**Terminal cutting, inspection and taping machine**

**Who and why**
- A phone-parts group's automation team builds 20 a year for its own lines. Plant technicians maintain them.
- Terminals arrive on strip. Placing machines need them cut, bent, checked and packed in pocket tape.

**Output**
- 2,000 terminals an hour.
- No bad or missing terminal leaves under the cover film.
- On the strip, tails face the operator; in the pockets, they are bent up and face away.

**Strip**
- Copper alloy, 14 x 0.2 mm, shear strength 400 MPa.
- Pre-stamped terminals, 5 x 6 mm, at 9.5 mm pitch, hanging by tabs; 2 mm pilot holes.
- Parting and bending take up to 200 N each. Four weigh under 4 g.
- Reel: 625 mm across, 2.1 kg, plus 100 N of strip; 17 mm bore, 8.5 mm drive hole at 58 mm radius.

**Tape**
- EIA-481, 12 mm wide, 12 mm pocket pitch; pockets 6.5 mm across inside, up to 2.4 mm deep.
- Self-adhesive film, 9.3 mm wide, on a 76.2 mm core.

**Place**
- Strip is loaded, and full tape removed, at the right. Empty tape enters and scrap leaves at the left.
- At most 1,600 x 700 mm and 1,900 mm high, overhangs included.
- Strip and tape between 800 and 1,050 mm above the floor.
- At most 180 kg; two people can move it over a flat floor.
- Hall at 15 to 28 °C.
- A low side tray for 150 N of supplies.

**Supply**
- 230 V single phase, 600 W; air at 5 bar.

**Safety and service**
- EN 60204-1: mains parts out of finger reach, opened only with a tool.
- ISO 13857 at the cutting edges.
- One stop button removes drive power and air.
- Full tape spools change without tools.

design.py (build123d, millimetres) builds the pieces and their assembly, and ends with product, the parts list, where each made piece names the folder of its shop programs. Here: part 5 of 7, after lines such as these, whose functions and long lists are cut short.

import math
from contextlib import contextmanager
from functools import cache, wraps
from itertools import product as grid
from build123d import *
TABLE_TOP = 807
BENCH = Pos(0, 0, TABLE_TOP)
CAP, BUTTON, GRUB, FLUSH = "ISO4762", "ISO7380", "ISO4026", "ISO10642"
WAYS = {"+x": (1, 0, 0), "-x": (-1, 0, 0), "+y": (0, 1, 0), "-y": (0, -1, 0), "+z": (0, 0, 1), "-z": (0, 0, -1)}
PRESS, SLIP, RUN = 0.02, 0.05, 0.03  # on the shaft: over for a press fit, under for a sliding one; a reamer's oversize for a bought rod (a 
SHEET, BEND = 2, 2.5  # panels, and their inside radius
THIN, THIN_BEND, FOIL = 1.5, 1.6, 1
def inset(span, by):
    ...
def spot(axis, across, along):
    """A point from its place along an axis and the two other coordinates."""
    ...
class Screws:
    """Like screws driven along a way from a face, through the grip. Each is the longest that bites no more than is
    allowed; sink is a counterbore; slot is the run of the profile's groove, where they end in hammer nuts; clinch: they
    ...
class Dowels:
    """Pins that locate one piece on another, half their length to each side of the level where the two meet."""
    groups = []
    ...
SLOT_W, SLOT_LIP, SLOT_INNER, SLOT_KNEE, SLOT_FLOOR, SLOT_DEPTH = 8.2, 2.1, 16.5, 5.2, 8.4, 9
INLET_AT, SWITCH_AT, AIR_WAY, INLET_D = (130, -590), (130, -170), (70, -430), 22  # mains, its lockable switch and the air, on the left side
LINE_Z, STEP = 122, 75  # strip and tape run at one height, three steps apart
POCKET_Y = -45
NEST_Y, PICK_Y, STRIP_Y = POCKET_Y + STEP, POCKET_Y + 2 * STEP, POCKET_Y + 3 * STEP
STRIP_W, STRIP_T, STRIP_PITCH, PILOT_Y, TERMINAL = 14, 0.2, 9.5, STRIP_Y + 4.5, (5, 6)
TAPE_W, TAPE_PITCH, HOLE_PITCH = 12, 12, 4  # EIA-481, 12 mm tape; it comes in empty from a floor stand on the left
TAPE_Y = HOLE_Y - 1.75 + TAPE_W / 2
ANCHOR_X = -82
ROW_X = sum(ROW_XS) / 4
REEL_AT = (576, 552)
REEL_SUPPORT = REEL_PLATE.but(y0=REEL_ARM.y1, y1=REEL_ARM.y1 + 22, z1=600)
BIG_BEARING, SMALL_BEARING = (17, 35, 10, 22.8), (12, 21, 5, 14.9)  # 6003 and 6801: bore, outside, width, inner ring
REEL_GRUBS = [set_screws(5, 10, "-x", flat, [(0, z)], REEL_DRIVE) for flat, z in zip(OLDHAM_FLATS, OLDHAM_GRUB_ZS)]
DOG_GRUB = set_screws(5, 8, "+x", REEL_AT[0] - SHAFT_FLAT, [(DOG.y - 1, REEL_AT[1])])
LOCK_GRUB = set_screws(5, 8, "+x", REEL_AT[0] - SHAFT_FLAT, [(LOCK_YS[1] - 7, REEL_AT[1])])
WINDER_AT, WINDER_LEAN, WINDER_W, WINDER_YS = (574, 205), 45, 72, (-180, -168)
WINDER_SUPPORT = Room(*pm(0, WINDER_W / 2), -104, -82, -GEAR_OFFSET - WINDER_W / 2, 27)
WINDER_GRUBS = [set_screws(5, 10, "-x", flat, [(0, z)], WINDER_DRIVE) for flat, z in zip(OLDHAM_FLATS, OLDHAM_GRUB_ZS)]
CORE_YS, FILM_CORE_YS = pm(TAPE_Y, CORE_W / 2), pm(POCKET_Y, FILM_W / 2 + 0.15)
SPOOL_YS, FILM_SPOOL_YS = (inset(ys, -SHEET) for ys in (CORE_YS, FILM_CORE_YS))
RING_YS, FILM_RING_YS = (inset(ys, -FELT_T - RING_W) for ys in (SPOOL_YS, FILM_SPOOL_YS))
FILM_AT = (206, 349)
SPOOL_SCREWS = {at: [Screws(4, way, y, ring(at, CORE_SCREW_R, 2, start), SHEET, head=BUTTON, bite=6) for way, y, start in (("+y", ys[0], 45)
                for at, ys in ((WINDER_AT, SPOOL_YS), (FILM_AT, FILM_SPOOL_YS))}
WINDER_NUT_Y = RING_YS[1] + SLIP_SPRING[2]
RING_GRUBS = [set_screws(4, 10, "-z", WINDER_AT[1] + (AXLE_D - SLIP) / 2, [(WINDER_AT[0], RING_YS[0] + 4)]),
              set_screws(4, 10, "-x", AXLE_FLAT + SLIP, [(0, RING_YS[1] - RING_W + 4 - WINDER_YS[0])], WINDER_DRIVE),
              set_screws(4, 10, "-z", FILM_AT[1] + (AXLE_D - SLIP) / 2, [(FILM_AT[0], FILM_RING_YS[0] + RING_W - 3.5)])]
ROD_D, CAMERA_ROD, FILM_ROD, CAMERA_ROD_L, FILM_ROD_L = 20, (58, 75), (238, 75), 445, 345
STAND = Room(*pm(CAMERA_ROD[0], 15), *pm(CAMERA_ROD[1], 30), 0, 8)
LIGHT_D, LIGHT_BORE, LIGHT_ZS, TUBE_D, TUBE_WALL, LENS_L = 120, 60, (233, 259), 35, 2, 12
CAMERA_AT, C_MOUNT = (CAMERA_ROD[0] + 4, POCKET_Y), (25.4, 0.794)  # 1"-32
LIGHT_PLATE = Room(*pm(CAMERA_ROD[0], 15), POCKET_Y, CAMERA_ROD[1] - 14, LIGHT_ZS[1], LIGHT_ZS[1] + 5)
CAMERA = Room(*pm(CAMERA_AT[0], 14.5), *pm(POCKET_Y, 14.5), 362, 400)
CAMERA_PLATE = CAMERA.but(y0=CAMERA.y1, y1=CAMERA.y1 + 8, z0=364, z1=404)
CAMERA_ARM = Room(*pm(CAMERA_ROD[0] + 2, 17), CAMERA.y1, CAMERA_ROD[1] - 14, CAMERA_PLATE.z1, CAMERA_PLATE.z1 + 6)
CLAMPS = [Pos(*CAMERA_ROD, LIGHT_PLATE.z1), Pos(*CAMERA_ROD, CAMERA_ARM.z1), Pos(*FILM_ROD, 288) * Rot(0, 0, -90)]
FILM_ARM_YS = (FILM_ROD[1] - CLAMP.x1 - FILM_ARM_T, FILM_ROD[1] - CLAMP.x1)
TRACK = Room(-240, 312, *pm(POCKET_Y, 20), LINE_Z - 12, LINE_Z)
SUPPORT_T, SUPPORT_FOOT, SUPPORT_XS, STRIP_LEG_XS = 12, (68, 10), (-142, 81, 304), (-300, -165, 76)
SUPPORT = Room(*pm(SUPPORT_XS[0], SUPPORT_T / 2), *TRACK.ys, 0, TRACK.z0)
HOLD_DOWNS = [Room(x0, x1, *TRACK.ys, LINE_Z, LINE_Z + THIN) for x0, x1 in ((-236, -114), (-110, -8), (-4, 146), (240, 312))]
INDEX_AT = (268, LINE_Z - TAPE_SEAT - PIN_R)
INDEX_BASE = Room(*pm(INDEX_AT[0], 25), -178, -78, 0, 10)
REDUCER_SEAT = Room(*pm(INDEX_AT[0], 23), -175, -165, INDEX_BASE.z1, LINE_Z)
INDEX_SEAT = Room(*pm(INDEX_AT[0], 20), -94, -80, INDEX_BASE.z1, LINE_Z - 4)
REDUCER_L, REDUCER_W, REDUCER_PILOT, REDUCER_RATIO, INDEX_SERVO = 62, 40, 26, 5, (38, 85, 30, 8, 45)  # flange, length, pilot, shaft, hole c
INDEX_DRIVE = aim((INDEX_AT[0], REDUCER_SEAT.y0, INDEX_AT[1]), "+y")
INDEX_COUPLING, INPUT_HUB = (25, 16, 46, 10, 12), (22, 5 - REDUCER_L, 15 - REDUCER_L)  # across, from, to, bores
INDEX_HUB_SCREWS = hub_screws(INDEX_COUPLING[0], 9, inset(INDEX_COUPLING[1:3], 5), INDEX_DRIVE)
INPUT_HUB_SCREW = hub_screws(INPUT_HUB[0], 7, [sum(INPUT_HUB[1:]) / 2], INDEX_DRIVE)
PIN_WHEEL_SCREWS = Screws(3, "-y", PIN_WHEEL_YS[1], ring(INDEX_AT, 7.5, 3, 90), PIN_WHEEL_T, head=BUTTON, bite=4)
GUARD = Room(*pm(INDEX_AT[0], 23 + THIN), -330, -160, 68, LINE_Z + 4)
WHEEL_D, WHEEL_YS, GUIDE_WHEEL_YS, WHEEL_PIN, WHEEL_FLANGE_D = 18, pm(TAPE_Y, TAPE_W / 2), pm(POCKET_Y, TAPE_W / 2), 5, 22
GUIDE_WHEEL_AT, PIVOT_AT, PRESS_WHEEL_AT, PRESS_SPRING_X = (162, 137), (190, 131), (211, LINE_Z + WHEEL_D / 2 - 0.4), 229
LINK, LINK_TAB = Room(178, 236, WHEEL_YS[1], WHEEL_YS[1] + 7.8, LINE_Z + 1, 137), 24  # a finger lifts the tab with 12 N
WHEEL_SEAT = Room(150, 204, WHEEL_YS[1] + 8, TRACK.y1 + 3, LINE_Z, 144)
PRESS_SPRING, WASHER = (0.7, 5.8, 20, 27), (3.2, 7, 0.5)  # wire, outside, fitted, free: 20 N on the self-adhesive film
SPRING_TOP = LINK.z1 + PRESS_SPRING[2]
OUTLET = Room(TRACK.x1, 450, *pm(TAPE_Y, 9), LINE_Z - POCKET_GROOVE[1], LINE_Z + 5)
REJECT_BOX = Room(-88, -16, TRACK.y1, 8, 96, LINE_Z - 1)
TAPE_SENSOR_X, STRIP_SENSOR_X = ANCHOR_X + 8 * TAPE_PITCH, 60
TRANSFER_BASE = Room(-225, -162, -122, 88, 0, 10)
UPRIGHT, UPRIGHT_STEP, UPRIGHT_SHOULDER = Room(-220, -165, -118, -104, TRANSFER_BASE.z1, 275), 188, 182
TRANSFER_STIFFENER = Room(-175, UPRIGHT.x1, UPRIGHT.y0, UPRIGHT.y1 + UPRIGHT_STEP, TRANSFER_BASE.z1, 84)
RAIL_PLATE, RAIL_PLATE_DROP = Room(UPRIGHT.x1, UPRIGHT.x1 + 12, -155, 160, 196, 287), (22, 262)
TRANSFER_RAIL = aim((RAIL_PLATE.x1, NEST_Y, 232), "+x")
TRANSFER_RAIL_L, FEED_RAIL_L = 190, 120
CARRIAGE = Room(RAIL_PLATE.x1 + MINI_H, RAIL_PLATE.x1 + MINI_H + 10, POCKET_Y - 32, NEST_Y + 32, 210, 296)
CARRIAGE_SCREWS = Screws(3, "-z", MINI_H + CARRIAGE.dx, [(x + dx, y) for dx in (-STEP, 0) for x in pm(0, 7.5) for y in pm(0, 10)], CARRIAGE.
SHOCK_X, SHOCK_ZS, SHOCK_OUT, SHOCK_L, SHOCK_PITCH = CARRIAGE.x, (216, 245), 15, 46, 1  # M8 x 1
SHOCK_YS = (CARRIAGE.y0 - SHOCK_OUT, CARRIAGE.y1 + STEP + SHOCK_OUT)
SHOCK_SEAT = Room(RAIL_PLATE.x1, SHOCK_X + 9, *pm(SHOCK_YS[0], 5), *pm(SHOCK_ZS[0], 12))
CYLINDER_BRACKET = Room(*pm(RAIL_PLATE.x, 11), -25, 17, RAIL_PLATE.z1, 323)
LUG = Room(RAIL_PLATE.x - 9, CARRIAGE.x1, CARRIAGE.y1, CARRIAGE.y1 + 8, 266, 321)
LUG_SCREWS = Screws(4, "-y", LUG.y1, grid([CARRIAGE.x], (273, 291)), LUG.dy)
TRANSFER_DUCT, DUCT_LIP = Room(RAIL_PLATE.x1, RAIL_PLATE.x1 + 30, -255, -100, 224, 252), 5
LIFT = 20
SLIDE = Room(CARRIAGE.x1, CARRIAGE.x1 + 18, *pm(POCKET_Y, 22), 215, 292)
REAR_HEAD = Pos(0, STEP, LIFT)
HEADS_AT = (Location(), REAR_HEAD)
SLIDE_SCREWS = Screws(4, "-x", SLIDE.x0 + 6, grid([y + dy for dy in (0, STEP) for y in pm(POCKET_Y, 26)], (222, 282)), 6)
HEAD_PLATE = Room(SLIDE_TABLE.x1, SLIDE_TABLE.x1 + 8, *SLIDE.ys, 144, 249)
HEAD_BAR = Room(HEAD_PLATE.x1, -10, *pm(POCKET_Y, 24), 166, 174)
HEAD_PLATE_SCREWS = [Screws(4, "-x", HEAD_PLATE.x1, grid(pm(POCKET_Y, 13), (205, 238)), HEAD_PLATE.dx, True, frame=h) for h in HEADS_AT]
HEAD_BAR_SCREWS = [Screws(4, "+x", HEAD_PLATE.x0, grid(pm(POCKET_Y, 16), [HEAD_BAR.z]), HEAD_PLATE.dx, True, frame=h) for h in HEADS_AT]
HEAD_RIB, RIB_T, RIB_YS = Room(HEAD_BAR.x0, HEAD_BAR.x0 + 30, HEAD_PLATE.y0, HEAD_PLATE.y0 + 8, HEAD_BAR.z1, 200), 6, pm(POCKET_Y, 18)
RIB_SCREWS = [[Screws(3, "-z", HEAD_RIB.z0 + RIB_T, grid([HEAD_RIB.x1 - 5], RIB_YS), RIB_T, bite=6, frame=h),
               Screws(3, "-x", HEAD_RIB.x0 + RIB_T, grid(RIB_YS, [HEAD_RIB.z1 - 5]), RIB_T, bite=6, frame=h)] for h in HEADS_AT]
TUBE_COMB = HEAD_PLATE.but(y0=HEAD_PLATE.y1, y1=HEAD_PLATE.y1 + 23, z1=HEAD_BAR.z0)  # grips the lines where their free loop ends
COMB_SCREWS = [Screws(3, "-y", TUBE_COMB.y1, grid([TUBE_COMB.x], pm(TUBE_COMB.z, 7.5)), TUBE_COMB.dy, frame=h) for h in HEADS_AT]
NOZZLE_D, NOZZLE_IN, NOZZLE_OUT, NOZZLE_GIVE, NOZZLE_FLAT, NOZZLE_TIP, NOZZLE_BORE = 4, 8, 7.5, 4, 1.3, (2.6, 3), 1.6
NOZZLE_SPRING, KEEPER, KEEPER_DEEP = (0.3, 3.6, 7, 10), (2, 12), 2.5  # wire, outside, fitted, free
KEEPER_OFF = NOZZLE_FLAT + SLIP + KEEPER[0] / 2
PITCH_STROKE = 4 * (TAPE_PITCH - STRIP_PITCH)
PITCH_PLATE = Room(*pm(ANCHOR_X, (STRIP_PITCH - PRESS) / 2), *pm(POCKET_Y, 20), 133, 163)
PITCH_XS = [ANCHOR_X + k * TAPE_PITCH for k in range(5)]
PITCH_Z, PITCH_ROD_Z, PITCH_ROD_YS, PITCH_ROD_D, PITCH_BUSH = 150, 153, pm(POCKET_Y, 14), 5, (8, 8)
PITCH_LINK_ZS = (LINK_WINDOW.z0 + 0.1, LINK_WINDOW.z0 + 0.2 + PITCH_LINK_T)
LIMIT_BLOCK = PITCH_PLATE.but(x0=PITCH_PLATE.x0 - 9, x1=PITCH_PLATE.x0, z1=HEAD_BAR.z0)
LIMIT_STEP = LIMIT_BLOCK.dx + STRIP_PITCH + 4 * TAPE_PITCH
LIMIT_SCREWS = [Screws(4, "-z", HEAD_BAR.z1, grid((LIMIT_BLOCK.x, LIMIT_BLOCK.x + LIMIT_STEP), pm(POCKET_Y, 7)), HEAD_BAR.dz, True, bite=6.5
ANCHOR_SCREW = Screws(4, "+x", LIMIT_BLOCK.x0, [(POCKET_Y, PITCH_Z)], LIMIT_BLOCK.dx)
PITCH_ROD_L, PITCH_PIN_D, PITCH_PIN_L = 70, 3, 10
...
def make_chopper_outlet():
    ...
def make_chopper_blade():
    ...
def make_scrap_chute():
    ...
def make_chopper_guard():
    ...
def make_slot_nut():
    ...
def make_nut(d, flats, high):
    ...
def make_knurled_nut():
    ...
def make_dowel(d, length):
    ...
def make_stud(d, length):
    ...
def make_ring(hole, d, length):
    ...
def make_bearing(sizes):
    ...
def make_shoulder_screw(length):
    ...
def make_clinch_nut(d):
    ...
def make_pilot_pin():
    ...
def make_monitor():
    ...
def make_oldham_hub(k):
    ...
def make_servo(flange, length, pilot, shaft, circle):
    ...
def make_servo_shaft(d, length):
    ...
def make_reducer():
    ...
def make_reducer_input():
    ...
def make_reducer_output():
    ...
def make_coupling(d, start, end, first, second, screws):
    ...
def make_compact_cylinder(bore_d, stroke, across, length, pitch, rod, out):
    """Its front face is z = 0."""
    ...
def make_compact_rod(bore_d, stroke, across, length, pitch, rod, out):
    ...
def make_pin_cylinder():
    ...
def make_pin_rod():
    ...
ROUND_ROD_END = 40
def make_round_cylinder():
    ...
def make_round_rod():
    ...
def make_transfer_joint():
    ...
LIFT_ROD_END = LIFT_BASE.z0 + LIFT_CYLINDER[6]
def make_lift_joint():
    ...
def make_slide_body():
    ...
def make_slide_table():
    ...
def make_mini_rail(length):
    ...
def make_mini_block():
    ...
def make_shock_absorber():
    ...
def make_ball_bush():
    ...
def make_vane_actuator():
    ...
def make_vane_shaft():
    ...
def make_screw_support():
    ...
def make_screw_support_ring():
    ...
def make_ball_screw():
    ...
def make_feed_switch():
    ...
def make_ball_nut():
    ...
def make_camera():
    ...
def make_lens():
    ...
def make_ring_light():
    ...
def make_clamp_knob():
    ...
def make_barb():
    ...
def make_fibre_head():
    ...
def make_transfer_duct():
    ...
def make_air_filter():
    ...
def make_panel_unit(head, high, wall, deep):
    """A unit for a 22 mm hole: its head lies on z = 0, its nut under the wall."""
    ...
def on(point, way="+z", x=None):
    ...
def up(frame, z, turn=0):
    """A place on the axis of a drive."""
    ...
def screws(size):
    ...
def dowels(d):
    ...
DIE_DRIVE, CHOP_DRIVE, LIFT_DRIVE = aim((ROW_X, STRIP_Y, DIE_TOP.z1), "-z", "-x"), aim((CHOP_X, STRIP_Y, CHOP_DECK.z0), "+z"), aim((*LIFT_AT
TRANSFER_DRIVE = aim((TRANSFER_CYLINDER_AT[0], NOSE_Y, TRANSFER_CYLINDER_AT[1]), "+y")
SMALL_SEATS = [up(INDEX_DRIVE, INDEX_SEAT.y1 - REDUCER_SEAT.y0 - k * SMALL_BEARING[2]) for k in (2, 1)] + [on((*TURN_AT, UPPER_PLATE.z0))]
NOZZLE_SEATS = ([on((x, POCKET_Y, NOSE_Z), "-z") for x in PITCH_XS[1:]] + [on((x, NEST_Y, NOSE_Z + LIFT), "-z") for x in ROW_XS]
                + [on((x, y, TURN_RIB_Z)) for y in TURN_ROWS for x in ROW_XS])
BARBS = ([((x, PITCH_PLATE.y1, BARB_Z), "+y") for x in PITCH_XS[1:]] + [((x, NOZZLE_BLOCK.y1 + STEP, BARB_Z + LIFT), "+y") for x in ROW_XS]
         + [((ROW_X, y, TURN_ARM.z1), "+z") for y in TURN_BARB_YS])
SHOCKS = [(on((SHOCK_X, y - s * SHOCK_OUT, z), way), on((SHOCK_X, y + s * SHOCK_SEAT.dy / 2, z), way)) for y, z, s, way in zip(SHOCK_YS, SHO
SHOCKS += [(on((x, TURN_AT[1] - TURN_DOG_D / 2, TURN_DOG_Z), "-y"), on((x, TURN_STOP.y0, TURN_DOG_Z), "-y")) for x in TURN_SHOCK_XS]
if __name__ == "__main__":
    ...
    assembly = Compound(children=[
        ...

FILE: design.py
        *[at(spot("y", FILM_AT, y)) * make_film_disc() for y in (FILM_SPOOL_YS[0], FILM_CORE_YS[1])],  # Film disc
        at(spot("y", WINDER_AT, CORE_YS[0])) * make_spool_core(),  # Spool core-1
        at(spot("y", FILM_AT, FILM_CORE_YS[0])) * make_film_core(),  # Film core-1
        on(spot("y", WINDER_AT, RING_YS[1]), "+y") * make_slip_spring(),  # Slip spring-1
        *[on(spot("y", c, y), way) * make_knurled_nut() for c, y, way in ((WINDER_AT, WINDER_NUT_Y, "+y"), (FILM_AT, FILM_RING_YS[0], "-y"))],  # Clamp nut
        at(spot("y", FILM_AT, FILM_RING_YS[0])) * make_limit_plate(),  # Limit plate-1
        up(FILM_AXLE, 0) * make_film_axle(),  # Film axle-1
        at(FILM_DATUM) * make_film_arm(),  # Film arm-1
        on(spot("y", FILM_AT, FILM_ARM_YS[1]), "+y") * make_clamp_knob(),  # Clamp knob-1

        *[at(STAND, rod[0] - CAMERA_ROD[0]) * make_rod_stand() for rod in (CAMERA_ROD, FILM_ROD)],  # Rod stand
        on((*CAMERA_ROD, 0)) * make_camera_rod(),  # Camera rod-1
        on((*FILM_ROD, 0)) * make_film_rod(),  # Film rod-1
        *[BENCH * clamp * make_rod_clamp() for clamp in CLAMPS],  # Rod clamp
        at(LIGHT_PLATE) * make_light_plate(),  # Light plate-1
        at((*CAMERA_AT, LIGHT_ZS[0])) * make_ring_light(),  # Ring light-1
        at((*CAMERA_AT, LINE_Z)) * make_light_tube(),  # Light tube-1
        at(CAMERA_ARM) * make_camera_arm(),  # Camera arm-1
        at(CAMERA_PLATE) * make_camera_plate(),  # Camera plate-1
        at(CAMERA) * make_camera(),  # Camera-1
        at(CAMERA) * make_lens(),  # Lens-1

        *[at(SUPPORT, x - SUPPORT.x) * make_track_support() for x in SUPPORT_XS],  # Track support
        *[at(SUPPORT, x - SUPPORT.x, STRIP_Y - SUPPORT.y) * make_track_support() for x in STRIP_LEG_XS],  # Rail support
        at(TRACK) * make_tape_track(),  # Tape track-1
        at(HOLD_DOWNS[0]) * make_inlet_hold_down(),  # Inlet hold down-1
        at(HOLD_DOWNS[1]) * make_load_hold_down(),  # Load hold down-1
        at(HOLD_DOWNS[2]) * make_camera_hold_down(),  # Camera hold down-1
        at(HOLD_DOWNS[3]) * make_outlet_hold_down(),  # Outlet hold down-1
        at(OUTLET) * make_outlet_guide(),  # Outlet guide-1
        at(REJECT_BOX) * make_reject_box(),  # Reject box-1
        *[on((x, y, TRACK.z0), "-z") * make_fibre_head() for x, y in ((TAPE_SENSOR_X, POCKET_Y), (STRIP_SENSOR_X, STRIP_Y))],  # Fibre head
        at(INDEX_BASE) * make_index_base(),  # Index base-1
        at(REDUCER_SEAT) * make_reducer_seat(),  # Reducer seat-1
        at(INDEX_SEAT) * make_index_bearing_seat(),  # Index bearing seat-1
        *[place * make_bearing(SMALL_BEARING)[0] for place in SMALL_SEATS],  # Bearing 6801 inner
        *[place * make_bearing(SMALL_BEARING)[1] for place in SMALL_SEATS],  # Bearing 6801 outer
        at(INDEX_DATUM) * make_index_shaft(),  # Index shaft-1
        at(INDEX_DATUM) * make_pin_wheel(),  # Pin wheel-1
        up(INDEX_DRIVE, 0) * make_coupling(*INDEX_COUPLING, INDEX_HUB_SCREWS),  # Index coupling-1
        up(INDEX_DRIVE, 0) * make_reducer(),  # Reducer-1
        up(INDEX_DRIVE, 0) * make_reducer_input(),  # Reducer input-1
        up(INDEX_DRIVE, 0) * make_reducer_output(),  # Reducer output-1
        up(INDEX_DRIVE, -REDUCER_L) * make_servo(*INDEX_SERVO),  # Index servo-1
        up(INDEX_DRIVE, -REDUCER_L) * make_servo_shaft(INDEX_SERVO[3], 25),  # Index servo shaft-1
        at(GUARD) * make_motor_guard(),  # Motor guard-1
        at(WHEEL_SEAT) * make_wheel_seat(),  # Wheel seat-1
        at(LINK) * make_press_link(),  # Press link-1
        at(spot("y", GUIDE_WHEEL_AT, GUIDE_WHEEL_YS[0])) * make_guide_wheel(),  # Guide wheel-1
        at(spot("y", PRESS_WHEEL_AT, WHEEL_YS[0])) * make_film_wheel(),  # Film wheel-1
        *[on(spot("y", c, ys[1]), "-y") * make_shoulder_screw(TAPE_W) for c, ys in ((GUIDE_WHEEL_AT, GUIDE_WHEEL_YS), (PRESS_WHEEL_AT, WHEEL_YS))],  # Wheel axle
        on(spot("y", PIVOT_AT, WHEEL_SEAT.y0), "-y") * make_shoulder_screw(8),  # Press shaft-1
        on((PRESS_SPRING_X, LINK.y, LINK.z1)) * make_press_spring(),  # Press spring-1
        on((PRESS_SPRING_X, LINK.y, SPRING_TOP)) * make_ring(*WASHER),  # Spring washer-1

        at(TRANSFER_BASE) * make_transfer_base(),  # Transfer base-1
        *[at(UPRIGHT, dy=dy) * make_upright() for dy in (0, UPRIGHT_STEP)],  # Upright
        at(TRANSFER_STIFFENER) * make_transfer_stiffener(),  # Transfer stiffener-1
        at(RAIL_PLATE) * make_rail_plate(),  # Rail plate-1
        up(TRANSFER_RAIL, 0) * make_mini_rail(TRANSFER_RAIL_L),  # Transfer rail-1
        *[up(TRANSFER_RAIL, 0) * Pos(x, 0, 0) * make_mini_block() for x in (-STEP, 0)],  # Transfer block
        at(CARRIAGE) * make_carriage(),  # Carriage-1
        *[at((SHOCK_SEAT.x, y, z - SHOCK_SEAT.dz / 2)) * make_absorber_seat() for y, z in zip(SHOCK_YS, SHOCK_ZS)],  # Absorber seat
        *[place * make_shock_absorber() for place, _ in SHOCKS],  # Shock absorber
        *[place * make_nut(8, 13, 4) for _, place in SHOCKS],  # Absorber nut
        at(CYLINDER_BRACKET) * make_cylinder_bracket(),  # Cylinder bracket-1
        up(TRANSFER_DRIVE, 0) * make_round_cylinder(),  # Transfer cylinder-1
        up(TRANSFER_DRIVE, 0) * make_round_rod(),  # Transfer cylinder rod-1
        up(TRANSFER_DRIVE, CYLINDER_BRACKET.y1 - NOSE_Y) * make_nut(10, 16, 5),  # Nose nut-1
        up(TRANSFER_DRIVE, ROUND_ROD_END - 7) * make_transfer_joint(),  # Transfer joint-1
        up(TRANSFER_DRIVE, LUG.y1 - NOSE_Y) * make_nut(5, 8, 4.7),  # Joint nut-1
        at(LUG) * make_carriage_lug(),  # Carriage lug-1
        at(TRANSFER_DUCT) * make_transfer_duct(),  # Transfer duct-1
        *[at(SLIDE, dy=dy) * make_slide_body() for dy in (0, STEP)],  # Slide body
        *[at(SLIDE, frame=head) * make_slide_table() for head in HEADS_AT],  # Slide table
        *[at(HEAD_PLATE, frame=head) * make_head_plate() for head in HEADS_AT],  # Head plate
        *[at(HEAD_BAR, frame=head) * make_head_bar() for head in HEADS_AT],  # Head bar
        *[at(HEAD_RIB, dy=y - HEAD_RIB.y, frame=head) * make_head_rib() for head in HEADS_AT for y in RIB_YS],  # Head rib
        *[at(TUBE_COMB, frame=head) * make_tube_comb() for head in HEADS_AT],  # Tube comb
        *[at(LIMIT_BLOCK, dx) * Rot(0, 0, turn) * make_limit_block() for dx, turn in ((0, 0), (LIMIT_STEP, 180))],  # Limit block
        *[at(PITCH_PLATE, x - ANCHOR_X) * make_pitch_plate() for x in PITCH_XS],  # Pitch plate
        *[on((x - PITCH_BUSH[1] / 2, y, PITCH_ROD_Z), "+x") * make_ring(PITCH_ROD_D + RUN, *PITCH_BUSH) for x in PITCH_XS for y in PITCH_ROD_YS],  # Pitch bush
        *[on((LIMIT_BLOCK.x + (LIMIT_STEP - PITCH_ROD_L) / 2, y, PITCH_ROD_Z), "+x") * make_dowel(PITCH_ROD_D, PITCH_ROD_L) for y in PITCH_ROD_YS],  # Pitch rod
        *[on((x, POCKET_Y, PITCH_LINK_ZS[0])) * make_dowel(PITCH_PIN_D, PITCH_PIN_L) for x in PITCH_XS],  # Pitch pin

        *[on((x, POCKET_Y, z)) * make_pitch_link() for x, z in zip(PITCH_XS, PITCH_LINK_ZS[::-1] * 2)],  # Pitch link
        *[up(drive, 0) * make_pin_cylinder() for drive in (PITCH_DRIVE, FEED_PIN_DRIVE)],  # Pin cylinder
        *[up(drive, 0) * make_pin_rod() for drive in (PITCH_DRIVE, FEED_PIN_DRIVE)],  # Pin cylinder rod
        at(NOZZLE_BLOCK, frame=REAR_HEAD) * make_nozzle_block(),  # Nozzle block-1
        *[place * make_nozzle() for place in NOZZLE_SEATS],  # Nozzle
        *[place * Pos(0, 0, -NOZZLE_IN - NOZZLE_SPRING[2]) * make_nozzle_spring() for place in NOZZLE_SEATS],  # Nozzle spring
        *[place * Pos(KEEPER_OFF, KEEPER[1] / 2, -KEEPER_DEEP) * Rot(90, 0, 0) * make_dowel(*KEEPER) for place in NOZZLE_SEATS],  # Keeper pin
        *[on(*barb) * make_barb() for barb in BARBS],  # Barb

        at(LIFT_BASE) * make_lift_base(),  # Lift base-1
        *[on((*s, LIFT_BASE.z0)) * make_ball_bush() for s in LIFT_RODS],  # Ball bush
        *[on((*s, LOWER_PLATE.z0)) * make_lift_rod() for s in LIFT_RODS],  # Lift rod
        up(LIFT_DRIVE, 0) * make_compact_cylinder(*LIFT_CYLINDER),  # Lift cylinder-1
        up(LIFT_DRIVE, 0) * make_compact_rod(*LIFT_CYLINDER),  # Lift cylinder rod-1
        on((*LIFT_AT, LIFT_ROD_END)) * make_lift_joint(),  # Lift joint-1
        on((*LIFT_AT, LIFT_ROD_END)) * make_nut(*LIFT_NUT),  # Lift nut-1
        at(LOWER_PLATE) * make_lower_plate(),  # Lower plate-1
        at(UPPER_PLATE) * make_upper_plate(),  # Upper plate-1
        *[on((*s, LOWER_PLATE.z1)) * make_plate_spacer() for s in SPACER_SPOTS],  # Plate spacer
        on((*TURN_AT, LOWER_PLATE.z0)) * make_vane_actuator(),  # Vane actuator-1
        on((*TURN_AT, LOWER_PLATE.z0), "+z", "-y") * make_vane_shaft(),  # Vane actuator shaft-1
        at(TURN_DATUM) * make_turn_shaft(),  # Turn shaft-1
        on((ROW_X + 4.5, TURN_AT[1], TURN_DOG_Z), "+x") * make_dowel(TURN_DOG_D, 24),  # Turn dog-1
        at(TURN_STOP) * make_turn_stop(),  # Turn stop-1
        at(TURN_ARM) * make_turn_arm(),  # Turn arm-1
        at(NEST) * make_nest(),  # Nest-1

        *[at(DIE_CHEEK, dx) * make_die_cheek() for dx in (0, DIE_CHEEK_STEP)],  # Die cheek
        at(DIE_WALL) * make_die_wall(),  # Die wall-1
        at(DIE_TOP) * make_die_top_plate(),  # Die top plate-1
        at(DIE_PLATE) * make_die_plate(),  # Die plate-1
        at(STRIPPER) * make_stripper(),  # Stripper-1
        *[on((*s, DIE_PLATE.z0)) * make_guide_post() for s in DIE_POSTS],  # Guide post
        *[on((*s, RAM.z0)) * make_ring(DIE_POST_D + POST_PLAY, RAM_BUSH_D, 25) for s in DIE_POSTS],  # Ram bush
        at(RAM) * make_ram(),  # Ram-1
        at(PUNCH) * make_punch(),  # Punch-1
        *[on((*s, PUNCH.z1)) * make_pilot_pin() for s in PILOTS],  # Pilot pin
        up(DIE_DRIVE, 0) * make_compact_cylinder(*DIE_CYLINDER),  # Die cylinder-1
        up(DIE_DRIVE, 0) * make_compact_rod(*DIE_CYLINDER),  # Die cylinder rod-1
        at(DIE_GUARD) * make_die_guard(),  # Die guard-1
        at(RAM_BLOCK) * make_ram_block(),  # Ram block-1

        at(STRIP_IN) * make_inlet_rail(),  # Inlet rail-1
        at(STRIP_OUT) * make_feed_rail(),  # Feed rail-1
        at(INLET_COVER) * make_inlet_cover(),  # Inlet cover-1
        at(FEED_COVER) * make_feed_cover(),  # Feed cover-1
        at(FEELER) * make_insulating_block(),  # Insulating block-1
        on(spot("y", FEELER_ROD, FEELER.y1 - 1), "-y") * make_dowel(FEELER_ROD_D, FEELER_ROD_L),  # Contact rod-1
        at(FEED_BASE) * make_feed_base(),  # Feed base-1
        at(FEED_PLATE) * make_feed_motor_plate(),  # Feed motor plate-1
        up(FEED_DRIVE, 0) * make_servo(*FEED_SERVO),  # Feed servo-1
        up(FEED_DRIVE, 0) * make_servo_shaft(FEED_SERVO[3], 30),  # Feed servo shaft-1
        up(FEED_DRIVE, 0) * make_coupling(*FEED_COUPLING, FEED_HUB_SCREWS),  # Feed coupling-1
        at(FEED_SUPPORT) * make_screw_support(),  # Screw support-1
        up(FEED_DRIVE, FEED_BASE.x1 - FEED_SUPPORT.x1) * make_screw_support_ring(),  # Screw support ring-1
        up(FEED_DRIVE, 0) * make_ball_screw(),  # Ball screw-1
        up(FEED_DRIVE, FEED_BASE.x1 - SLIDER.x1) * make_ball_nut(),  # Ball nut-1
        up(FEED_RAIL, 0) * make_mini_rail(FEED_RAIL_L),  # Feed guide rail-1
        on((SLIDER.x, FEED_RAIL.position.Y, FEED_BASE.z1)) * make_mini_block(),  # Feed guide block-1
        *[on((x, *FEED_AT), "-x") * make_ring(*FEED_STOP) for x in FEED_STOP_XS],  # Feed stop
        on((SCREW_END_X, *FEED_AT), "-x") * make_ring(*FEED_WASHER),  # Feed washer-1
        *[at(FEED_SWITCH, x - FEED_SWITCH.x) * make_feed_switch() for x in FEED_SWITCH_XS],  # Feed switch
        at(SLIDER) * make_feed_slider(),  # Feed slider-1
        at(FEED_ARM) * make_feed_arm(),  # Feed arm-1
        on((FEED_ARM.x, PILOT_Y, FEED_NOSE_Z)) * make_ring(FEED_PIN_D + PRESS, *FEED_BUSH),  # Feed bush-1
        up(FEED_PIN_DRIVE, PIN_CYLINDER[4]) * make_feed_pin(),  # Feed pin-1
        at(SCREW_COVER) * make_screw_cover(),  # Screw cover-1

        at(CHOP_BASE) * make_chopper_base(),  # Chopper base-1
        up(CHOP_DRIVE, 0) * make_compact_cylinder(*CHOP_CYLINDER),  # Chopper cylinder-1
        up(CHOP_DRIVE, 0) * make_compact_rod(*CHOP_CYLINDER),  # Chopper cylinder rod-1
        at(CHOP_DECK) * make_chopper_deck(),  # Chopper deck-1
        on((CHOP_X, STRIP_Y, BLADE.z0 + 12)) * make_stud(10, 25),  # Blade stud-1
        at(BLADE) * make_chopper_blade(),  # Chopper blade-1
        *[at(CHOP_CHEEK, dy=dy) * make_chopper_cheek() for dy in (0, 2 * (STRIP_Y - CHOP_CHEEK.y))],  # Chopper cheek
        at(CHOP_INLET) * make_chopper_inlet(),  # Chopper inlet-1
        at(CHOP_OUTLET) * make_chopper_outlet(),  # Chopper outlet-1
        BENCH * CHUTE_FRAME * make_scrap_chute(),  # Scrap chute-1
        at(CHOP_GUARD) * make_chopper_guard(),  # Chopper guard-1

        *[place * make_slot_nut() for g in Screws.groups if g.slot for place in g.seats(g.grip + SLOT_LIP)],  # Slot nut
        *[place * Rot(180, 0, 0) * make_clinch_nut(4) for g in Screws.groups if g.clinch for place in g.seats(g.grip + SHEET)],  # Clinch nut M4
        *dowels(4),  # Dowel 4x12
        *dowels(6),  # Dowel 6x16
        *screws((CAP, 3, 6)),  # Screw M3x6
        *screws((CAP, 3, 8)),  # Screw M3x8
        *screws((CAP, 3, 10)),  # Screw M3x10
        *screws((CAP, 3, 12)),  # Screw M3x12
        *screws((CAP, 3, 14)),  # Screw M3x14
        *screws((CAP, 3, 20)),  # Screw M3x20
        *screws((CAP, 3, 22)),  # Screw M3x22
        *screws((CAP, 3, 25)),  # Screw M3x25
        *screws((CAP, 3, 28)),  # Screw M3x28
        *screws((CAP, 3, 35)),  # Screw M3x35
        *screws((CAP, 3, 40)),  # Screw M3x40
        *screws((CAP, 4, 6)),  # Screw M4x6
        *screws((CAP, 4, 8)),  # Screw M4x8
        *screws((CAP, 4, 10)),  # Screw M4x10
        *screws((CAP, 4, 12)),  # Screw M4x12
        *screws((CAP, 4, 14)),  # Screw M4x14
        *screws((CAP, 4, 16)),  # Screw M4x16
        *screws((CAP, 4, 20)),  # Screw M4x20
        *screws((CAP, 4, 25)),  # Screw M4x25
        *screws((CAP, 4, 28)),  # Screw M4x28
        *screws((CAP, 4, 30)),  # Screw M4x30
        *screws((CAP, 5, 10)),  # Screw M5x10
        *screws((CAP, 5, 12)),  # Screw M5x12
        *screws((CAP, 5, 14)),  # Screw M5x14
        *screws((CAP, 5, 16)),  # Screw M5x16
        *screws((CAP, 5, 18)),  # Screw M5x18
        *screws((CAP, 5, 20)),  # Screw M5x20
        *screws((CAP, 5, 25)),  # Screw M5x25
        *screws((CAP, 5, 60)),  # Screw M5x60
        *screws((CAP, 6, 12)),  # Screw M6x12
        *screws((CAP, 6, 14)),  # Screw M6x14
        *screws((CAP, 6, 16)),  # Screw M6x16
        *screws((CAP, 6, 18)),  # Screw M6x18
        *screws((CAP, 6, 22)),  # Screw M6x22
        *screws((CAP, 6, 25)),  # Screw M6x25
        *screws((CAP, 6, 30)),  # Screw M6x30
        *screws((CAP, 6, 70)),  # Screw M6x70
        *screws((CAP, 8, 20)),  # Screw M8x20
        *screws((CAP, 8, 75)),  # Screw M8x75
        *screws((CAP, 8, 85)),  # Screw M8x85
        *screws((CAP, 12, 40)),  # Screw M12x40
        *screws((BUTTON, 3, 5)),  # Button screw M3x5
        *screws((BUTTON, 3, 6)),  # Button screw M3x6
        *screws((BUTTON, 3, 8)),  # Button screw M3x8
        *screws((BUTTON, 4, 6)),  # Button screw M4x6
        *screws((BUTTON, 4, 8)),  # Button screw M4x8
        *screws((BUTTON, 4, 10)),  # Button screw M4x10
        *screws((BUTTON, 6, 10)),  # Button screw M6x10
        *screws((BUTTON, 6, 12)),  # Button screw M6x12
        *screws((BUTTON, 8, 20)),  # Button screw M8x20
        *screws((GRUB, 3, 3)),  # Set screw M3x3
        *screws((GRUB, 4, 4)),  # Set screw M4x4
        *screws((GRUB, 4, 6)),  # Set screw M4x6
        *screws((GRUB, 4, 8)),  # Set screw M4x8
        *screws((GRUB, 4, 10)),  # Set screw M4x10
        *screws((GRUB, 5, 5)),  # Set screw M5x5
        *screws((GRUB, 5, 8)),  # Set screw M5x8
        *screws((GRUB, 5, 10)),  # Set screw M5x10
        *screws((GRUB, 6, 8)),  # Set screw M6x8
        *screws((FLUSH, 3, 6)),  # Countersunk screw M3x6
    ])

    # ------------------------------------------------------------ materials
    ALU, PROFILE_ALU, BENT_ALU, MILD, STAINLESS = "aluminium 6061-T6", "aluminium 6063-T6", "aluminium 5052-H32", "steel DC01", "stainless steel 304"
    C45, TOOL, SHAFTING = "steel C45", "tool steel O1", "hardened shaft steel"
    PLAIN, STEEL, GREY, WHITE, BLACK = "aluminium", "steel", "#8f8f8f paint", "#e4e4e4 paint", "#2a2a2a paint"
    TAN, BROWN, ROSE, LILAC, MAGENTA, TEAL, OLIVE = "#c9a88a paint", "#b27a50 paint", "#c08a8e paint", "#8a88b4 paint", "#b450b4 paint", "#7fb0ac paint", "#b8b45a paint"
    MADE = {
        (PROFILE_ALU, PLAIN): "Leg, Long rail, Side rail, Inner post, Inner rail, Mast, Reel arm",
        (ALU, "#ffd2fa paint"): "Table", (MILD, "#d5ffff paint"): "Floor panel", (MILD, "#4f9e4c paint"): "Electrical panel",
        (MILD, "#7472a4 paint"): "Side panel, Rear panel, Bulkhead, Switch cover, End cover", (MILD, "#55527a paint"): "Drip shield, Shield end", (MILD, "#ffd2fa paint"): "Shelf",
        (MILD, "#9a9a9a paint"): "Side tray, Box shell, Box left side, Box right side, Box back, Motor guard, Screw cover", (MILD, "#b4dcec paint"): "Reel cover",
        (STAINLESS, "stainless steel"): "Post, Guide plate, Rear guide plate, Guide spacer, Outlet guide, Reject box, Pin wheel, Scrap chute, Nozzle, Pitch link, Inlet hold down, Camera hold down",
        (STAINLESS, "#d4686c paint"): "Load hold down", (STAINLESS, "#d0f4f4 paint"): "Outlet hold down",
        (ALU, PLAIN): "Castor plate, Post flange, Mast foot, Monitor plate, Guide bracket, Reel block, Lock collar, Spool core, Film core, Pressure ring, Limit plate, "
                      "Guide wheel, Rod stand, Rod clamp, Light plate, Index base, Lift base, Plate spacer, Turn stop, Turn arm, Feed base, Feed motor plate, Feed slider, Feed arm, Inlet cover, "
                      "Feed cover, Feed rail, Die top plate, Absorber seat, Cylinder bracket, Carriage lug, Nozzle block, Nest, Ram block",
        (BENT_ALU, PLAIN): "Winder disc, Film disc",
        (ALU, GREY): "Mast stiffener, Winder arm, Winder bridge, Winder support, Transfer base, Upright, Transfer stiffener, Rail plate, Carriage, Head rib",
        (ALU, WHITE): "Monitor bar, Film arm, Chopper deck", (ALU, MAGENTA): "Arm gusset, Upper plate, Lower plate", (ALU, TEAL): "Reel motor plate, Reel support",
        (ALU, "#00b4b4 paint"): "Drive dog", (ALU, "#5a5ac8 paint"): "Camera arm, Camera plate", (ALU, "#8cbe8c paint"): "Track support", (ALU, "#8c008c paint"): "Tape track",
        (ALU, TAN): "Reducer seat, Head bar", (ALU, ROSE): "Index bearing seat, Head plate", (ALU, OLIVE): "Wheel seat, Press link", (ALU, "#58a050 paint"): "Limit block, Ram",
        (ALU, BROWN): "Die cheek, Rail support, Chopper base", (ALU, LILAC): "Die wall", (ALU, "#d4686c paint"): "Inlet rail",
        (C45, STEEL): "Reel shaft, Winder shaft, Film axle, Index shaft, Turn shaft, Pitch plate, Stripper, Feed pin, Guide post",
        (C45, BROWN): "Chopper cheek, Chopper outlet", (TOOL, STEEL): "Die plate, Punch, Chopper inlet, Chopper blade", (SHAFTING, STEEL): "Camera rod, Film rod, Lift rod",
        ("brass C360", "brass"): "Sensing rod, Loop rod", ("acetal (POM)", "white plastic"): "Insulating bush, Insulating block, Tube comb, Film wheel", ("felt", "felt"): "Friction disc",
        ("acrylic", "clear"): "Light tube", ("PC", "clear"): "Die guard, Chopper guard", ("PC V0", "clear"): "Port guard",
        ("spring steel", STEEL): "Press spring, Slip spring, Nozzle spring", ("FR4", "green plastic"): "Valve board"}
    pieces = {name: {"folder": name.lower().replace(" ", "_"), "material": material, "finish": finish} for (material, finish), names in MADE.items() for name in names.split(", ")}
    pieces["Rail support"]["folder"] = "track_support"
    for name in ("Winder shaft", "Film axle", "Chopper blade", "Absorber seat", "Turn stop"):
        pieces[name]["threads"] = globals()["make_" + pieces[name]["folder"]]().threads

    def unit(sold_as, *parts, material="steel"):
        """A bought unit: name, grams and finish of each part, and its shape if it has threads."""
        for name, grams, finish, *shape in parts:
            pieces[name] = {"bought": sold_as, "material": material, "finish": finish, "grams": grams, **({"threads": shape[0].threads} if shape else {})}

    unit("induction gear motor 230 V 15 W with 120:1 gearhead and capacitor, 70 mm frame", ("Gear motor", 1650, "#6e6e6e paint"), ("Gear motor shaft", 26, STEEL))
    unit("AC servo motor 100 W, 0.32 N m, 3000 rpm, 20-bit encoder, oil seal", ("Index servo", 430, "#505050 paint"), ("Index servo shaft", 17, STEEL))
    unit("AC servo motor 200 W, 0.64 N m, 3000 rpm, 20-bit encoder", ("Feed servo", 880, BLACK), ("Feed servo shaft", 36, STEEL))
    unit("planetary reducer 40 mm, 5:1", ("Reducer", 330, PLAIN, make_reducer()), ("Reducer input", 55, STEEL, make_reducer_input()), ("Reducer output", 60, STEEL))
    unit("ball screw and nut 10 x 4, thread 96 long, its ends machined", ("Ball screw", 70, STEEL, make_ball_screw()), ("Ball nut", 80, STEEL))
    unit("ball screw support bearing unit, fixed side, 8 mm", ("Screw support", 210, "blackened steel"), ("Screw support ring", 20, STEEL))
    unit("disc coupling 34 mm, clamping hubs, bores 11 and 6", ("Feed coupling", 60, PLAIN, make_coupling(*FEED_COUPLING, FEED_HUB_SCREWS)), material="aluminium")
    unit("disc coupling 25 mm, clamping hubs, bores 10 and 12", ("Index coupling", 30, PLAIN, make_coupling(*INDEX_COUPLING, INDEX_HUB_SCREWS)), material="aluminium")
    oldham = "Oldham coupling 30 x 30, set-screw hubs, bores 10 and 12, through-bored acetal disc, 7 N m, 1.5 mm offset"
    unit(oldham, ("Oldham motor hub", 18, PLAIN, make_oldham_hub(0)), ("Oldham shaft hub", 17, PLAIN, make_oldham_hub(1)), material="aluminium")
    unit(oldham, ("Oldham disc", 6, "black plastic"), material="acetal (POM)")
    unit("shaft circlip DIN 471 17 x 1, groove 16.2 x 1.1", ("Shaft circlip", 0.8, "blackened spring steel"), material="spring steel")
    for name, sizes, kind, grams, finish in (("Die", DIE_CYLINDER, "ISO 21287", 1250, "#0a6fdc paint"), ("Chopper", CHOP_CYLINDER, "ACQ pattern", 380, "#b45a0a paint"),
                                             ("Lift", LIFT_CYLINDER, "ISO 21287, self-adjusting air cushions", 230, PLAIN)):
        unit(f"compact air cylinder {sizes[0]} x {sizes[1]}, {kind}, with flow controls and two 24 V switches", (f"{name} cylinder", grams, finish, make_compact_cylinder(*sizes)),
             (f"{name} cylinder rod", grams // 6, STEEL, make_compact_rod(*sizes)), material="aluminium")
    unit("round air cylinder 16 x 75 with three 24 V switches", ("Transfer cylinder", 90, "stainless steel", make_round_cylinder()), ("Transfer cylinder rod", 25, STEEL, make_round_rod()))
    unit("miniature air cylinder 10 x 10 with two 24 V switches", ("Pin cylinder", 25, OLIVE), ("Pin cylinder rod", 6, STEEL, make_pin_rod()), material="aluminium")
    unit("guided air cylinder (slide table) 16 x 20 with flow controls and two 24 V switches", ("Slide body", 170, "#aab0d4 paint"), ("Slide table", 90, "#aab0d4 paint", make_slide_table()), material="aluminium")
    unit("air vane rotary actuator size 30, 270 degrees, 1.8 N m, with two 24 V switches", ("Vane actuator", 180, PLAIN, make_vane_actuator()), ("Vane actuator shaft", 8, STEEL), material="aluminium")
    unit("profile rail miniature 12, 190 long, with two carriages", ("Transfer rail", 124, STEEL), ("Transfer block", 34, STEEL, make_mini_block()))
    unit("profile rail miniature 12, 120 long, with one carriage", ("Feed guide rail", 78, STEEL), ("Feed guide block", 34, STEEL, make_mini_block()))
    unit("linear ball bush 10 x 19 x 29, flanged", ("Ball bush", 70, STEEL))
    unit("die set guide bush 12 x 16 x 25, bronze with graphite, honed to its post", ("Ram bush", 15, "bronze"), material="bronze")
    unit("sintered bronze bush 5 x 8 x 8, oiled", ("Pitch bush", 1.7, "bronze"), material="sintered bronze")
    unit("PTFE-lined plain bush 8 x 10 x 15", ("Feed bush", 3, "bronze"), material="bronze")
    unit("urethane bumper ring for a 10 mm shaft, 9.7 x 20 x 12, 90 Shore A", ("Feed stop", 3.4, "#c8a046 plastic"), material="TPU")
    unit("large washer M5, DIN 9021, 5.3 x 15 x 1.2", ("Feed washer", 1.4, "zinc steel"))
    unit("flat inductive proximity switch 24 V, 4 mm range", ("Feed switch", 10, "black plastic"), material="PA6")
    unit("insulating shoulder washer M4, 4.2 x 10 x 2, spigot 6", ("Loop washer", 0.2, "white plastic"), material="PA6")
    unit("shock absorber M8 x 1, 6 mm stroke, for side load, hit up to 13 degrees off its axis", ("Shock absorber", 15, "blackened steel", make_shock_absorber()))
    unit("floating joint M5", ("Transfer joint", 20, STEEL, make_transfer_joint()))
    unit("floating joint M6", ("Lift joint", 50, STEEL, make_lift_joint()))
    unit("shoulder screw 5 x 12, M4", ("Wheel axle", 4, STEEL, make_shoulder_screw(TAPE_W)))
    unit("shoulder screw 5 x 8, M4", ("Press shaft", 4, STEEL, make_shoulder_screw(8)))
    unit("hardened dowel pin 4 m6 x 24, steel, ISO 8734", ("Turn dog", 2.4, STEEL))
    unit("hardened dowel pin 5 x 70", ("Pitch rod", 11, STEEL))
    unit("star knob 36 with M8 x 20 stud", ("Clamp knob", 45, WHITE, make_clamp_knob()), material="aluminium")
    unit("barb fitting M3 for 4 mm tube", ("Barb", 0.5, "brass", make_barb()), material="brass")
    unit("levelling castor, 50 mm nylon wheel, plate 73 x 73, 250 kg", ("Castor", 720, "#606060 paint"), material="aluminium")
    unit("moulded reel 625 x 20 for terminal strip", ("Strip reel", 2100, "#5050a0 plastic"), material="PS")
    unit("touch monitor 19 inch, 230 V 25 W, VESA 200 x 100", ("Monitor", 3000, "#505050 plastic", make_monitor()), ("Monitor screen", 800, "#a47aa4 plastic"), material="ABS")
    unit("machine vision camera 29 mm, USB 3, 5 V 3 W", ("Camera", 80, "#4a4a4a paint", make_camera()), material="aluminium")
    unit("C-mount lens 25 mm", ("Lens", 30, BLACK, make_lens()), material="aluminium")
    unit("LED ring light 120 mm, 24 V 8 W", ("Ring light", 260, GREY, make_ring_light()), material="aluminium")
    unit("reflective fibre sensor head M4 with 24 V amplifier", ("Fibre head", 2, "stainless steel", make_fibre_head()))
    unit("DIN rail 35 x 7.5, 306 long", ("DIN rail", 100, "zinc steel"))
    unit("slotted wiring duct 30 x 40, 284 long", ("Panel duct", 70, "grey plastic"), material="PVC")
    unit("wiring duct 28 x 30, 155 long, with end cap", ("Transfer duct", 35, "#e8e8e0 plastic"), material="PVC")
    for name, sold_as, grams in (("Earth block", "DIN rail earth terminal block, ten ways, 2.5 mm2", 60),
                                 ("Breaker", "leakage and overload breaker 230 V 10 A, 30 mA, two poles", 220), ("Power supply", "DIN rail power supply 230 V to 24 V 120 W, 5 A", 500),
                                 ("PLC", "PLC 24 V, 40 inputs, 32 sourcing outputs in two groups, two pulse outputs, two motor relays", 480), ("Safety relay", "two-channel safety relay 24 V, monitored reset, three safety contacts and a signal contact", 190),
                                 ("Contactor", "contactor 230 V 12 A, 24 V coil", 330), ("Index amplifier", "servo amplifier 230 V 100 W, 4.7 A peak", 800),
                                 ("Feed amplifier", "servo amplifier 230 V 200 W, 6.9 A peak", 800), ("Vision computer", "fanless vision computer 24 V 40 W", 1300),
                                 ("Valve manifold", "five-station manifold with 5/2 or closed-centre 5/3 solenoid valves, 24 V 1 W a coil", 620),
                                 ("Vacuum manifold", "seven-station vacuum manifold with 3/2 solenoid valves, 24 V 1 W each, diodes, filters, vacuum switches and blow-off", 780),
                                 ("Vacuum ejector", "vacuum ejector, 1 mm nozzle, 24 l/min, -85 kPa", 90)):
        unit(sold_as, (name, grams, "light grey plastic"), material="PC-ABS V0")
    unit("air filter regulator G1/4 with 24 V dump and soft-start valve, push-in inlet for 8 mm tube", ("Air filter", 350, "light grey plastic", make_air_filter()), material="aluminium")
    unit("panel mains inlet 230 V 16 A, three poles, 22 mm", ("Mains inlet", 25, "black plastic", make_panel_unit(29, 14, THIN, 25)), material="PA6")
    unit("lockable main switch 230 V 16 A, two poles, for a 22 mm hole", ("Main switch", 70, "yellow plastic", make_panel_unit(48, 12, THIN, 45)),
         ("Main switch handle", 10, "red plastic"), material="PA6")
    unit("push button for a 22 mm hole, one NO contact", ("Reset button", 25, "dark grey plastic", make_panel_unit(29, 12, SHEET, 40)), ("Reset button cap", 2, "blue plastic"), material="PA6")
    unit("latching emergency stop mushroom for a 22 mm hole, two NC contacts", ("Stop button", 25, "dark grey plastic", make_panel_unit(29, 12, SHEET, 40)), ("Stop button head", 14, "red plastic"), material="PA6")
    unit("bare ring terminal 2.5 mm2, M4", ("Earth lug", 0.8, "tin"), material="copper")
    unit("spring lock washer M4, DIN 127 B, 4.1 x 7.6 x 0.9", ("Earth washer", 0.2, "zinc steel"))
    unit("rubber grommet for a 25 mm hole, 25 x 19, 2 mm panel", ("Grommet", 3, "black rubber"), material="rubber")
    unit("rubber grommet for a 25 mm hole, 25 x 19, 1.5 mm panel", ("Side grommet", 3, "black rubber"), material="rubber")
    unit("rubber edging for 2 mm sheet, 585 long", ("Slot edging", 10, "black rubber"), material="rubber")
    pieces["Grommet"]["flexible"] = pieces["Side grommet"]["flexible"] = pieces["Slot edging"]["flexible"] = True
    unit("large washer M8, ISO 7093, 8.4 x 24 x 2", ("Post washer", 6, "zinc steel"))
    unit("hardened pilot 2 x 28 with head", ("Pilot pin", 0.8, STEEL))
    unit("hammer nut for profile 30, slot 8, M6, steel", ("Slot nut", 3.2, "zinc steel", make_slot_nut()))
    pieces |= {name: {"bought": size} for name, size in {
        "Panel stud": "STUD M4x8", "Stud nut": "ISO4032 M4", "Earth stud": "STUD M4x12", "Earth nut": "ISO4032 M4", "Clinch nut M4": "CLINCH M4", "Clinch nut M5": "CLINCH M5", "Spring washer": "ISO7089 M3", "Absorber nut": "ISO4035 M8x1",
        "Standoff": "STANDOFF M3x12", "Blade stud": "ROD M10x25", "Clamp nut": "DIN466 M10", "Nose nut": "ISO4035 M10x1", "Joint nut": "ISO4032 M5", "Lift nut": "ISO4035 M6", "Drive pin": "ISO2338 8x30", "Pitch pin": "ISO2338 3x10",
        "Contact rod": "ISO2338 4x30", "Keeper pin": "ISO2338 2x12", "Dowel 4x12": "ISO2338 4x12", "Dowel 6x16": "ISO2338 6x16", "Bearing 6003 inner": "BEARING 6003",
        "Bearing 6003 outer": "BEARING 6003", "Bearing 6801 inner": "BEARING 6801", "Bearing 6801 outer": "BEARING 6801"}.items()}
    pieces["Panel nut"] = {"bought": "panel nut M22 x 1", "material": "brass", "finish": "nickel", "grams": 8, "threads": [{"male": False, "d": INLET_D, "pitch": 1, "from": [0, 0, 0], "to": [0, 0, 5]}]}
    pieces |= {g.piece: {"bought": g.size} for g in Screws.groups}

    # ------------------------------------------------------------ what moves
    def copies(*items):
        """Copies from names ("Nozzle #1-4"; a bare name is its first copy) and from groups of screws or dowels."""
        found = []
        for item in items:
            if isinstance(item, (Screws, Dowels)):
                found += item.names
            elif isinstance(item, str):
                for name in item.split(", "):
                    stem, _, run = name.partition(" #")
                    first, _, last = (run or "1").partition("-")
                    found += [f"{stem}-{k}" for k in range(int(first), int(last or first) + 1)] if name[0] != "@" else [name]
            else:
                found += copies(*item)
        return found

    def p3(x, y, z):
        return [x, y, z + TABLE_TOP]

    def hinge(name, parent, body, point, axis, **more):
        return {"name": name, "type": "hinge", "on": parent, "moves": body, "at": p3(*point), "axis": WAYS[axis], **more}

    def slide(name, parent, body, point, axis, travel, **more):
        return {**hinge(name, parent, body, point, axis, range=travel, **more), "type": "slide"}

    def in_seat(k, z):
        return (BENCH.inverse() * NOZZLE_SEATS[k - 1] * Pos(0, 0, z)).position

    # Each nozzle's body, holder and way into its seat.
    NOZZLES = dict(enumerate([(f"pitch plate {k}", f"Pitch plate #{k + 1}", "+z") for k in (1, 2, 3, 4)]
                             + [("rear head", "Nozzle block", "+z")] * 4 + [("turn arm", "Turn arm", "-z")] * 8, 1))
    OLDHAMS = [f"Oldham motor hub #{k}, Oldham disc #{k}, Oldham shaft hub #{k}" for k in (1, 2)]
    bodies = {
        "frame": [],
        "reel": copies("Gear motor shaft, Reel shaft, Bearing 6003 inner #1-2, Shaft circlip, Drive dog, Drive pin, Strip reel, Lock collar", OLDHAMS[0], REEL_GRUBS, DOG_GRUB, LOCK_GRUB),
        "winder": copies("Gear motor shaft #2, Winder shaft, Bearing 6003 inner #3-4, Shaft circlip #2, Pressure ring #1-2, Friction disc #1-2, Slip spring, Clamp nut",
                         OLDHAMS[1], WINDER_GRUBS, RING_GRUBS[:2]),
        "winder spool": copies("Winder disc #1-2, Spool core", SPOOL_SCREWS[WINDER_AT]),
        "film spool": copies("Film disc #1-2, Film core", SPOOL_SCREWS[FILM_AT]),
        "guide wheel": copies("Guide wheel"), "press link": copies("Press link, Wheel axle #2"), "press wheel": copies("Film wheel"),
        "pin wheel": copies("Reducer output, Index coupling, Index shaft, Bearing 6801 inner #1-2, Pin wheel", PIN_WHEEL_SCREWS, INDEX_HUB_SCREWS),
        "index rotor": copies("Index servo shaft, Reducer input", INPUT_HUB_SCREW),
        "feed screw": copies("Feed servo shaft, Feed coupling, Ball screw, Screw support ring, Feed stop #1-2, Feed washer", FEED_HUB_SCREWS, FEED_END_SCREW),
        "feeder": copies("Ball nut, Feed guide block, Feed slider, Feed arm, Feed bush, Pin cylinder #2", SLIDER_SCREWS, BALL_NUT_SCREWS, FEED_ARM_SCREWS, FEED_CYLINDER_SCREWS),
        "feed pin": copies("Pin cylinder rod #2, Feed pin"),
        "ram": copies("Die cylinder rod, Ram, Ram bush #1-2, Punch, Pilot pin #1-2", RAM_SCREW, PUNCH_SCREWS, PUNCH_DOWELS),
        "blade": copies("Chopper cylinder rod, Blade stud, Chopper blade"),
        "platform": copies("Lift cylinder rod, Lift joint, Lift nut, Lift rod #1-2, Lower plate, Upper plate, Plate spacer #1-4, Vane actuator, Bearing 6801 outer #3, Nest",
                           "Turn stop, Shock absorber #3-4, Absorber nut #3-4", TURN_STOP_SCREWS, SPACER_SCREWS, NEST_SCREWS, NEST_DOWELS, VANE_SCREWS, LIFT_ROD_SCREWS, LIFT_JOINT_SCREW),
        "turn arm": copies("Vane actuator shaft, Turn shaft, Turn dog, Bearing 6801 inner #3, Turn arm, Nozzle spring #9-16, Keeper pin #9-16, Barb #9-10", TURN_GRUBS, ROW_PLUGS, END_PLUGS),
        "carriage": copies("Transfer block #1-2, Carriage, Carriage lug, Transfer cylinder rod, Transfer joint, Joint nut, Slide body #1-2", CARRIAGE_SCREWS, LUG_SCREWS, SLIDE_SCREWS),
        "front head": copies("Slide table, Head plate, Head bar, Head rib #1-2, Tube comb, Limit block #1-2, Pitch plate, Pitch bush #1-2, Pitch pin, Pitch link, Pitch rod #1-2, Pin cylinder",
                             HEAD_PLATE_SCREWS[0], HEAD_BAR_SCREWS[0], RIB_SCREWS[0], LIMIT_SCREWS[0], COMB_SCREWS[0], ANCHOR_SCREW, PITCH_CYLINDER_SCREWS),
        "rear head": copies("Slide table #2, Head plate #2, Head bar #2, Head rib #3-4, Tube comb #2, Nozzle block, Nozzle spring #5-8, Keeper pin #5-8, Barb #5-8",
                            HEAD_PLATE_SCREWS[1], HEAD_BAR_SCREWS[1], RIB_SCREWS[1], LIMIT_SCREWS[1], COMB_SCREWS[1]),
        **{f"pitch plate {k}": copies(f"Pitch plate #{k + 1}, Pitch bush #{2 * k + 1}-{2 * k + 2}, Pitch pin #{k + 1}, Nozzle spring #{k}, Keeper pin #{k}, Barb #{k}",
                                      f"Pitch link #{k + 1}" if k < 4 else "Pin cylinder rod") for k in (1, 2, 3, 4)},
        **{f"nozzle {k}": copies(f"Nozzle #{k}") for k in NOZZLES}}
    joints = [
        hinge("reel", "frame", "reel", spot("y", REEL_AT, REEL_SUPPORT.y), "+y"),
        slide("feed", "frame", "feeder", (SLIDER.x, *FEED_AT), "-x", FEED_RANGE),
        hinge("feed screw", "frame", "feed screw", (FEED_SUPPORT.x, *FEED_AT), "-x"),
        slide("feed pin", "feeder", "feed pin", FEED_PIN_DRIVE.position, "-z", [0, PITCH_STROKE]),
        slide("cut", "frame", "ram", DIE_DRIVE.position, "-z", [0, DIE_CYLINDER[1]]),
        slide("chop", "frame", "blade", CHOP_DRIVE.position, "+z", [0, CHOP_CYLINDER[1]]),
        slide("turn lift", "frame", "platform", LIFT_DRIVE.position, "+z", [0, TURN_LIFT]),
        hinge("turn", "platform", "turn arm", (*TURN_AT, UPPER_PLATE.z), "+z", range=[0, 180]),
        slide("transfer", "frame", "carriage", TRANSFER_RAIL.position, "+y", [0, STEP], after={"front lift": LIFT}),
        slide("front lift", "carriage", "front head", (SLIDE.x, POCKET_Y, SLIDE.z), "+z", [0, LIFT]),
        slide("rear lift", "carriage", "rear head", (SLIDE.x, NEST_Y, SLIDE.z), "+z", [-LIFT, 0]),
        slide("pitch", "front head", "pitch plate 4", PITCH_DRIVE.position, "-x", [0, PITCH_STROKE]),
        *[slide(f"pitch plate {k}", "front head", f"pitch plate {k}", (PITCH_XS[k], POCKET_Y, PITCH_ROD_Z), "-x", inset((0, k * PITCH_STROKE / 4), -0.1)) for k in (1, 2, 3)],
        *[slide(f"nozzle {k}", body, f"nozzle {k}", in_seat(k, 0), inward, [0, NOZZLE_GIVE]) for k, (body, _, inward) in NOZZLES.items()],
        hinge("index", "frame", "pin wheel", spot("y", INDEX_AT, INDEX_SEAT.y), "+y"),
        hinge("index rotor", "frame", "index rotor", spot("y", INDEX_AT, REDUCER_SEAT.y0 - REDUCER_L), "+y"),
        hinge("film", "frame", "film spool", spot("y", FILM_AT, POCKET_Y), "+y", holds_by=["Friction disc-3", "Film disc-1"]),
        hinge("guide wheel", "frame", "guide wheel", spot("y", GUIDE_WHEEL_AT, POCKET_Y), "+y"),
        hinge("press", "frame", "press link", spot("y", PIVOT_AT, LINK.y), "-y", range=[0, 4.9]),
        hinge("press wheel", "press link", "press wheel", spot("y", PRESS_WHEEL_AT, TAPE_Y), "+y"),
        hinge("winder", "frame", "winder", spot("y", WINDER_AT, WINDER_SUPPORT.y), "+y"),
        hinge("winder slip", "winder", "winder spool", spot("y", WINDER_AT, TAPE_Y), "+y", holds_by=["Friction disc-1", "Winder disc-1"])]
    AIR, GEAR_SPEED = 0.5, 66  # MPa, and degrees a second

    def drive(joint, by, rated, peak, speed):
        return {"joint": joint, "by": copies(by), "rated": rated, "peak": peak, "speed": speed, "brake": False}

    def ram(joint, by, bore_d, speed):
        force = round(AIR * math.pi * bore_d ** 2 / 4)
        return drive(joint, by, force, force, speed)

    drives = [drive("reel", "Gear motor, Gear motor shaft", 5, 5, GEAR_SPEED), drive("winder", "Gear motor #2, Gear motor shaft #2", 5, 5, GEAR_SPEED),
              drive("feed", "Feed servo, Feed servo shaft", 900, 2680, 200), drive("index", "Index servo, Index servo shaft", 1.5, 4.5, 3600),
              drive("turn", "Vane actuator, Vane actuator shaft", 1.8, 1.8, 600), ram("cut", "Die cylinder, Die cylinder rod", DIE_CYLINDER[0], 100),
              ram("chop", "Chopper cylinder, Chopper cylinder rod", CHOP_CYLINDER[0], 150), ram("turn lift", "Lift cylinder, Lift cylinder rod", LIFT_CYLINDER[0], 300),
              ram("transfer", "Transfer cylinder, Transfer cylinder rod", 16, 300), ram("front lift", "Slide body, Slide table", 16, 300),
              ram("rear lift", "Slide body #2, Slide table #2", 16, 300), ram("pitch", "Pin cylinder, Pin cylinder rod", 10, 100),
              ram("feed pin", "Pin cylinder #2, Pin cylinder rod #2", 10, 100)]

    def joined(how, *pairs):
        return [[a, b, how] for many, one in pairs for a in copies(many) for b in copies(one)]
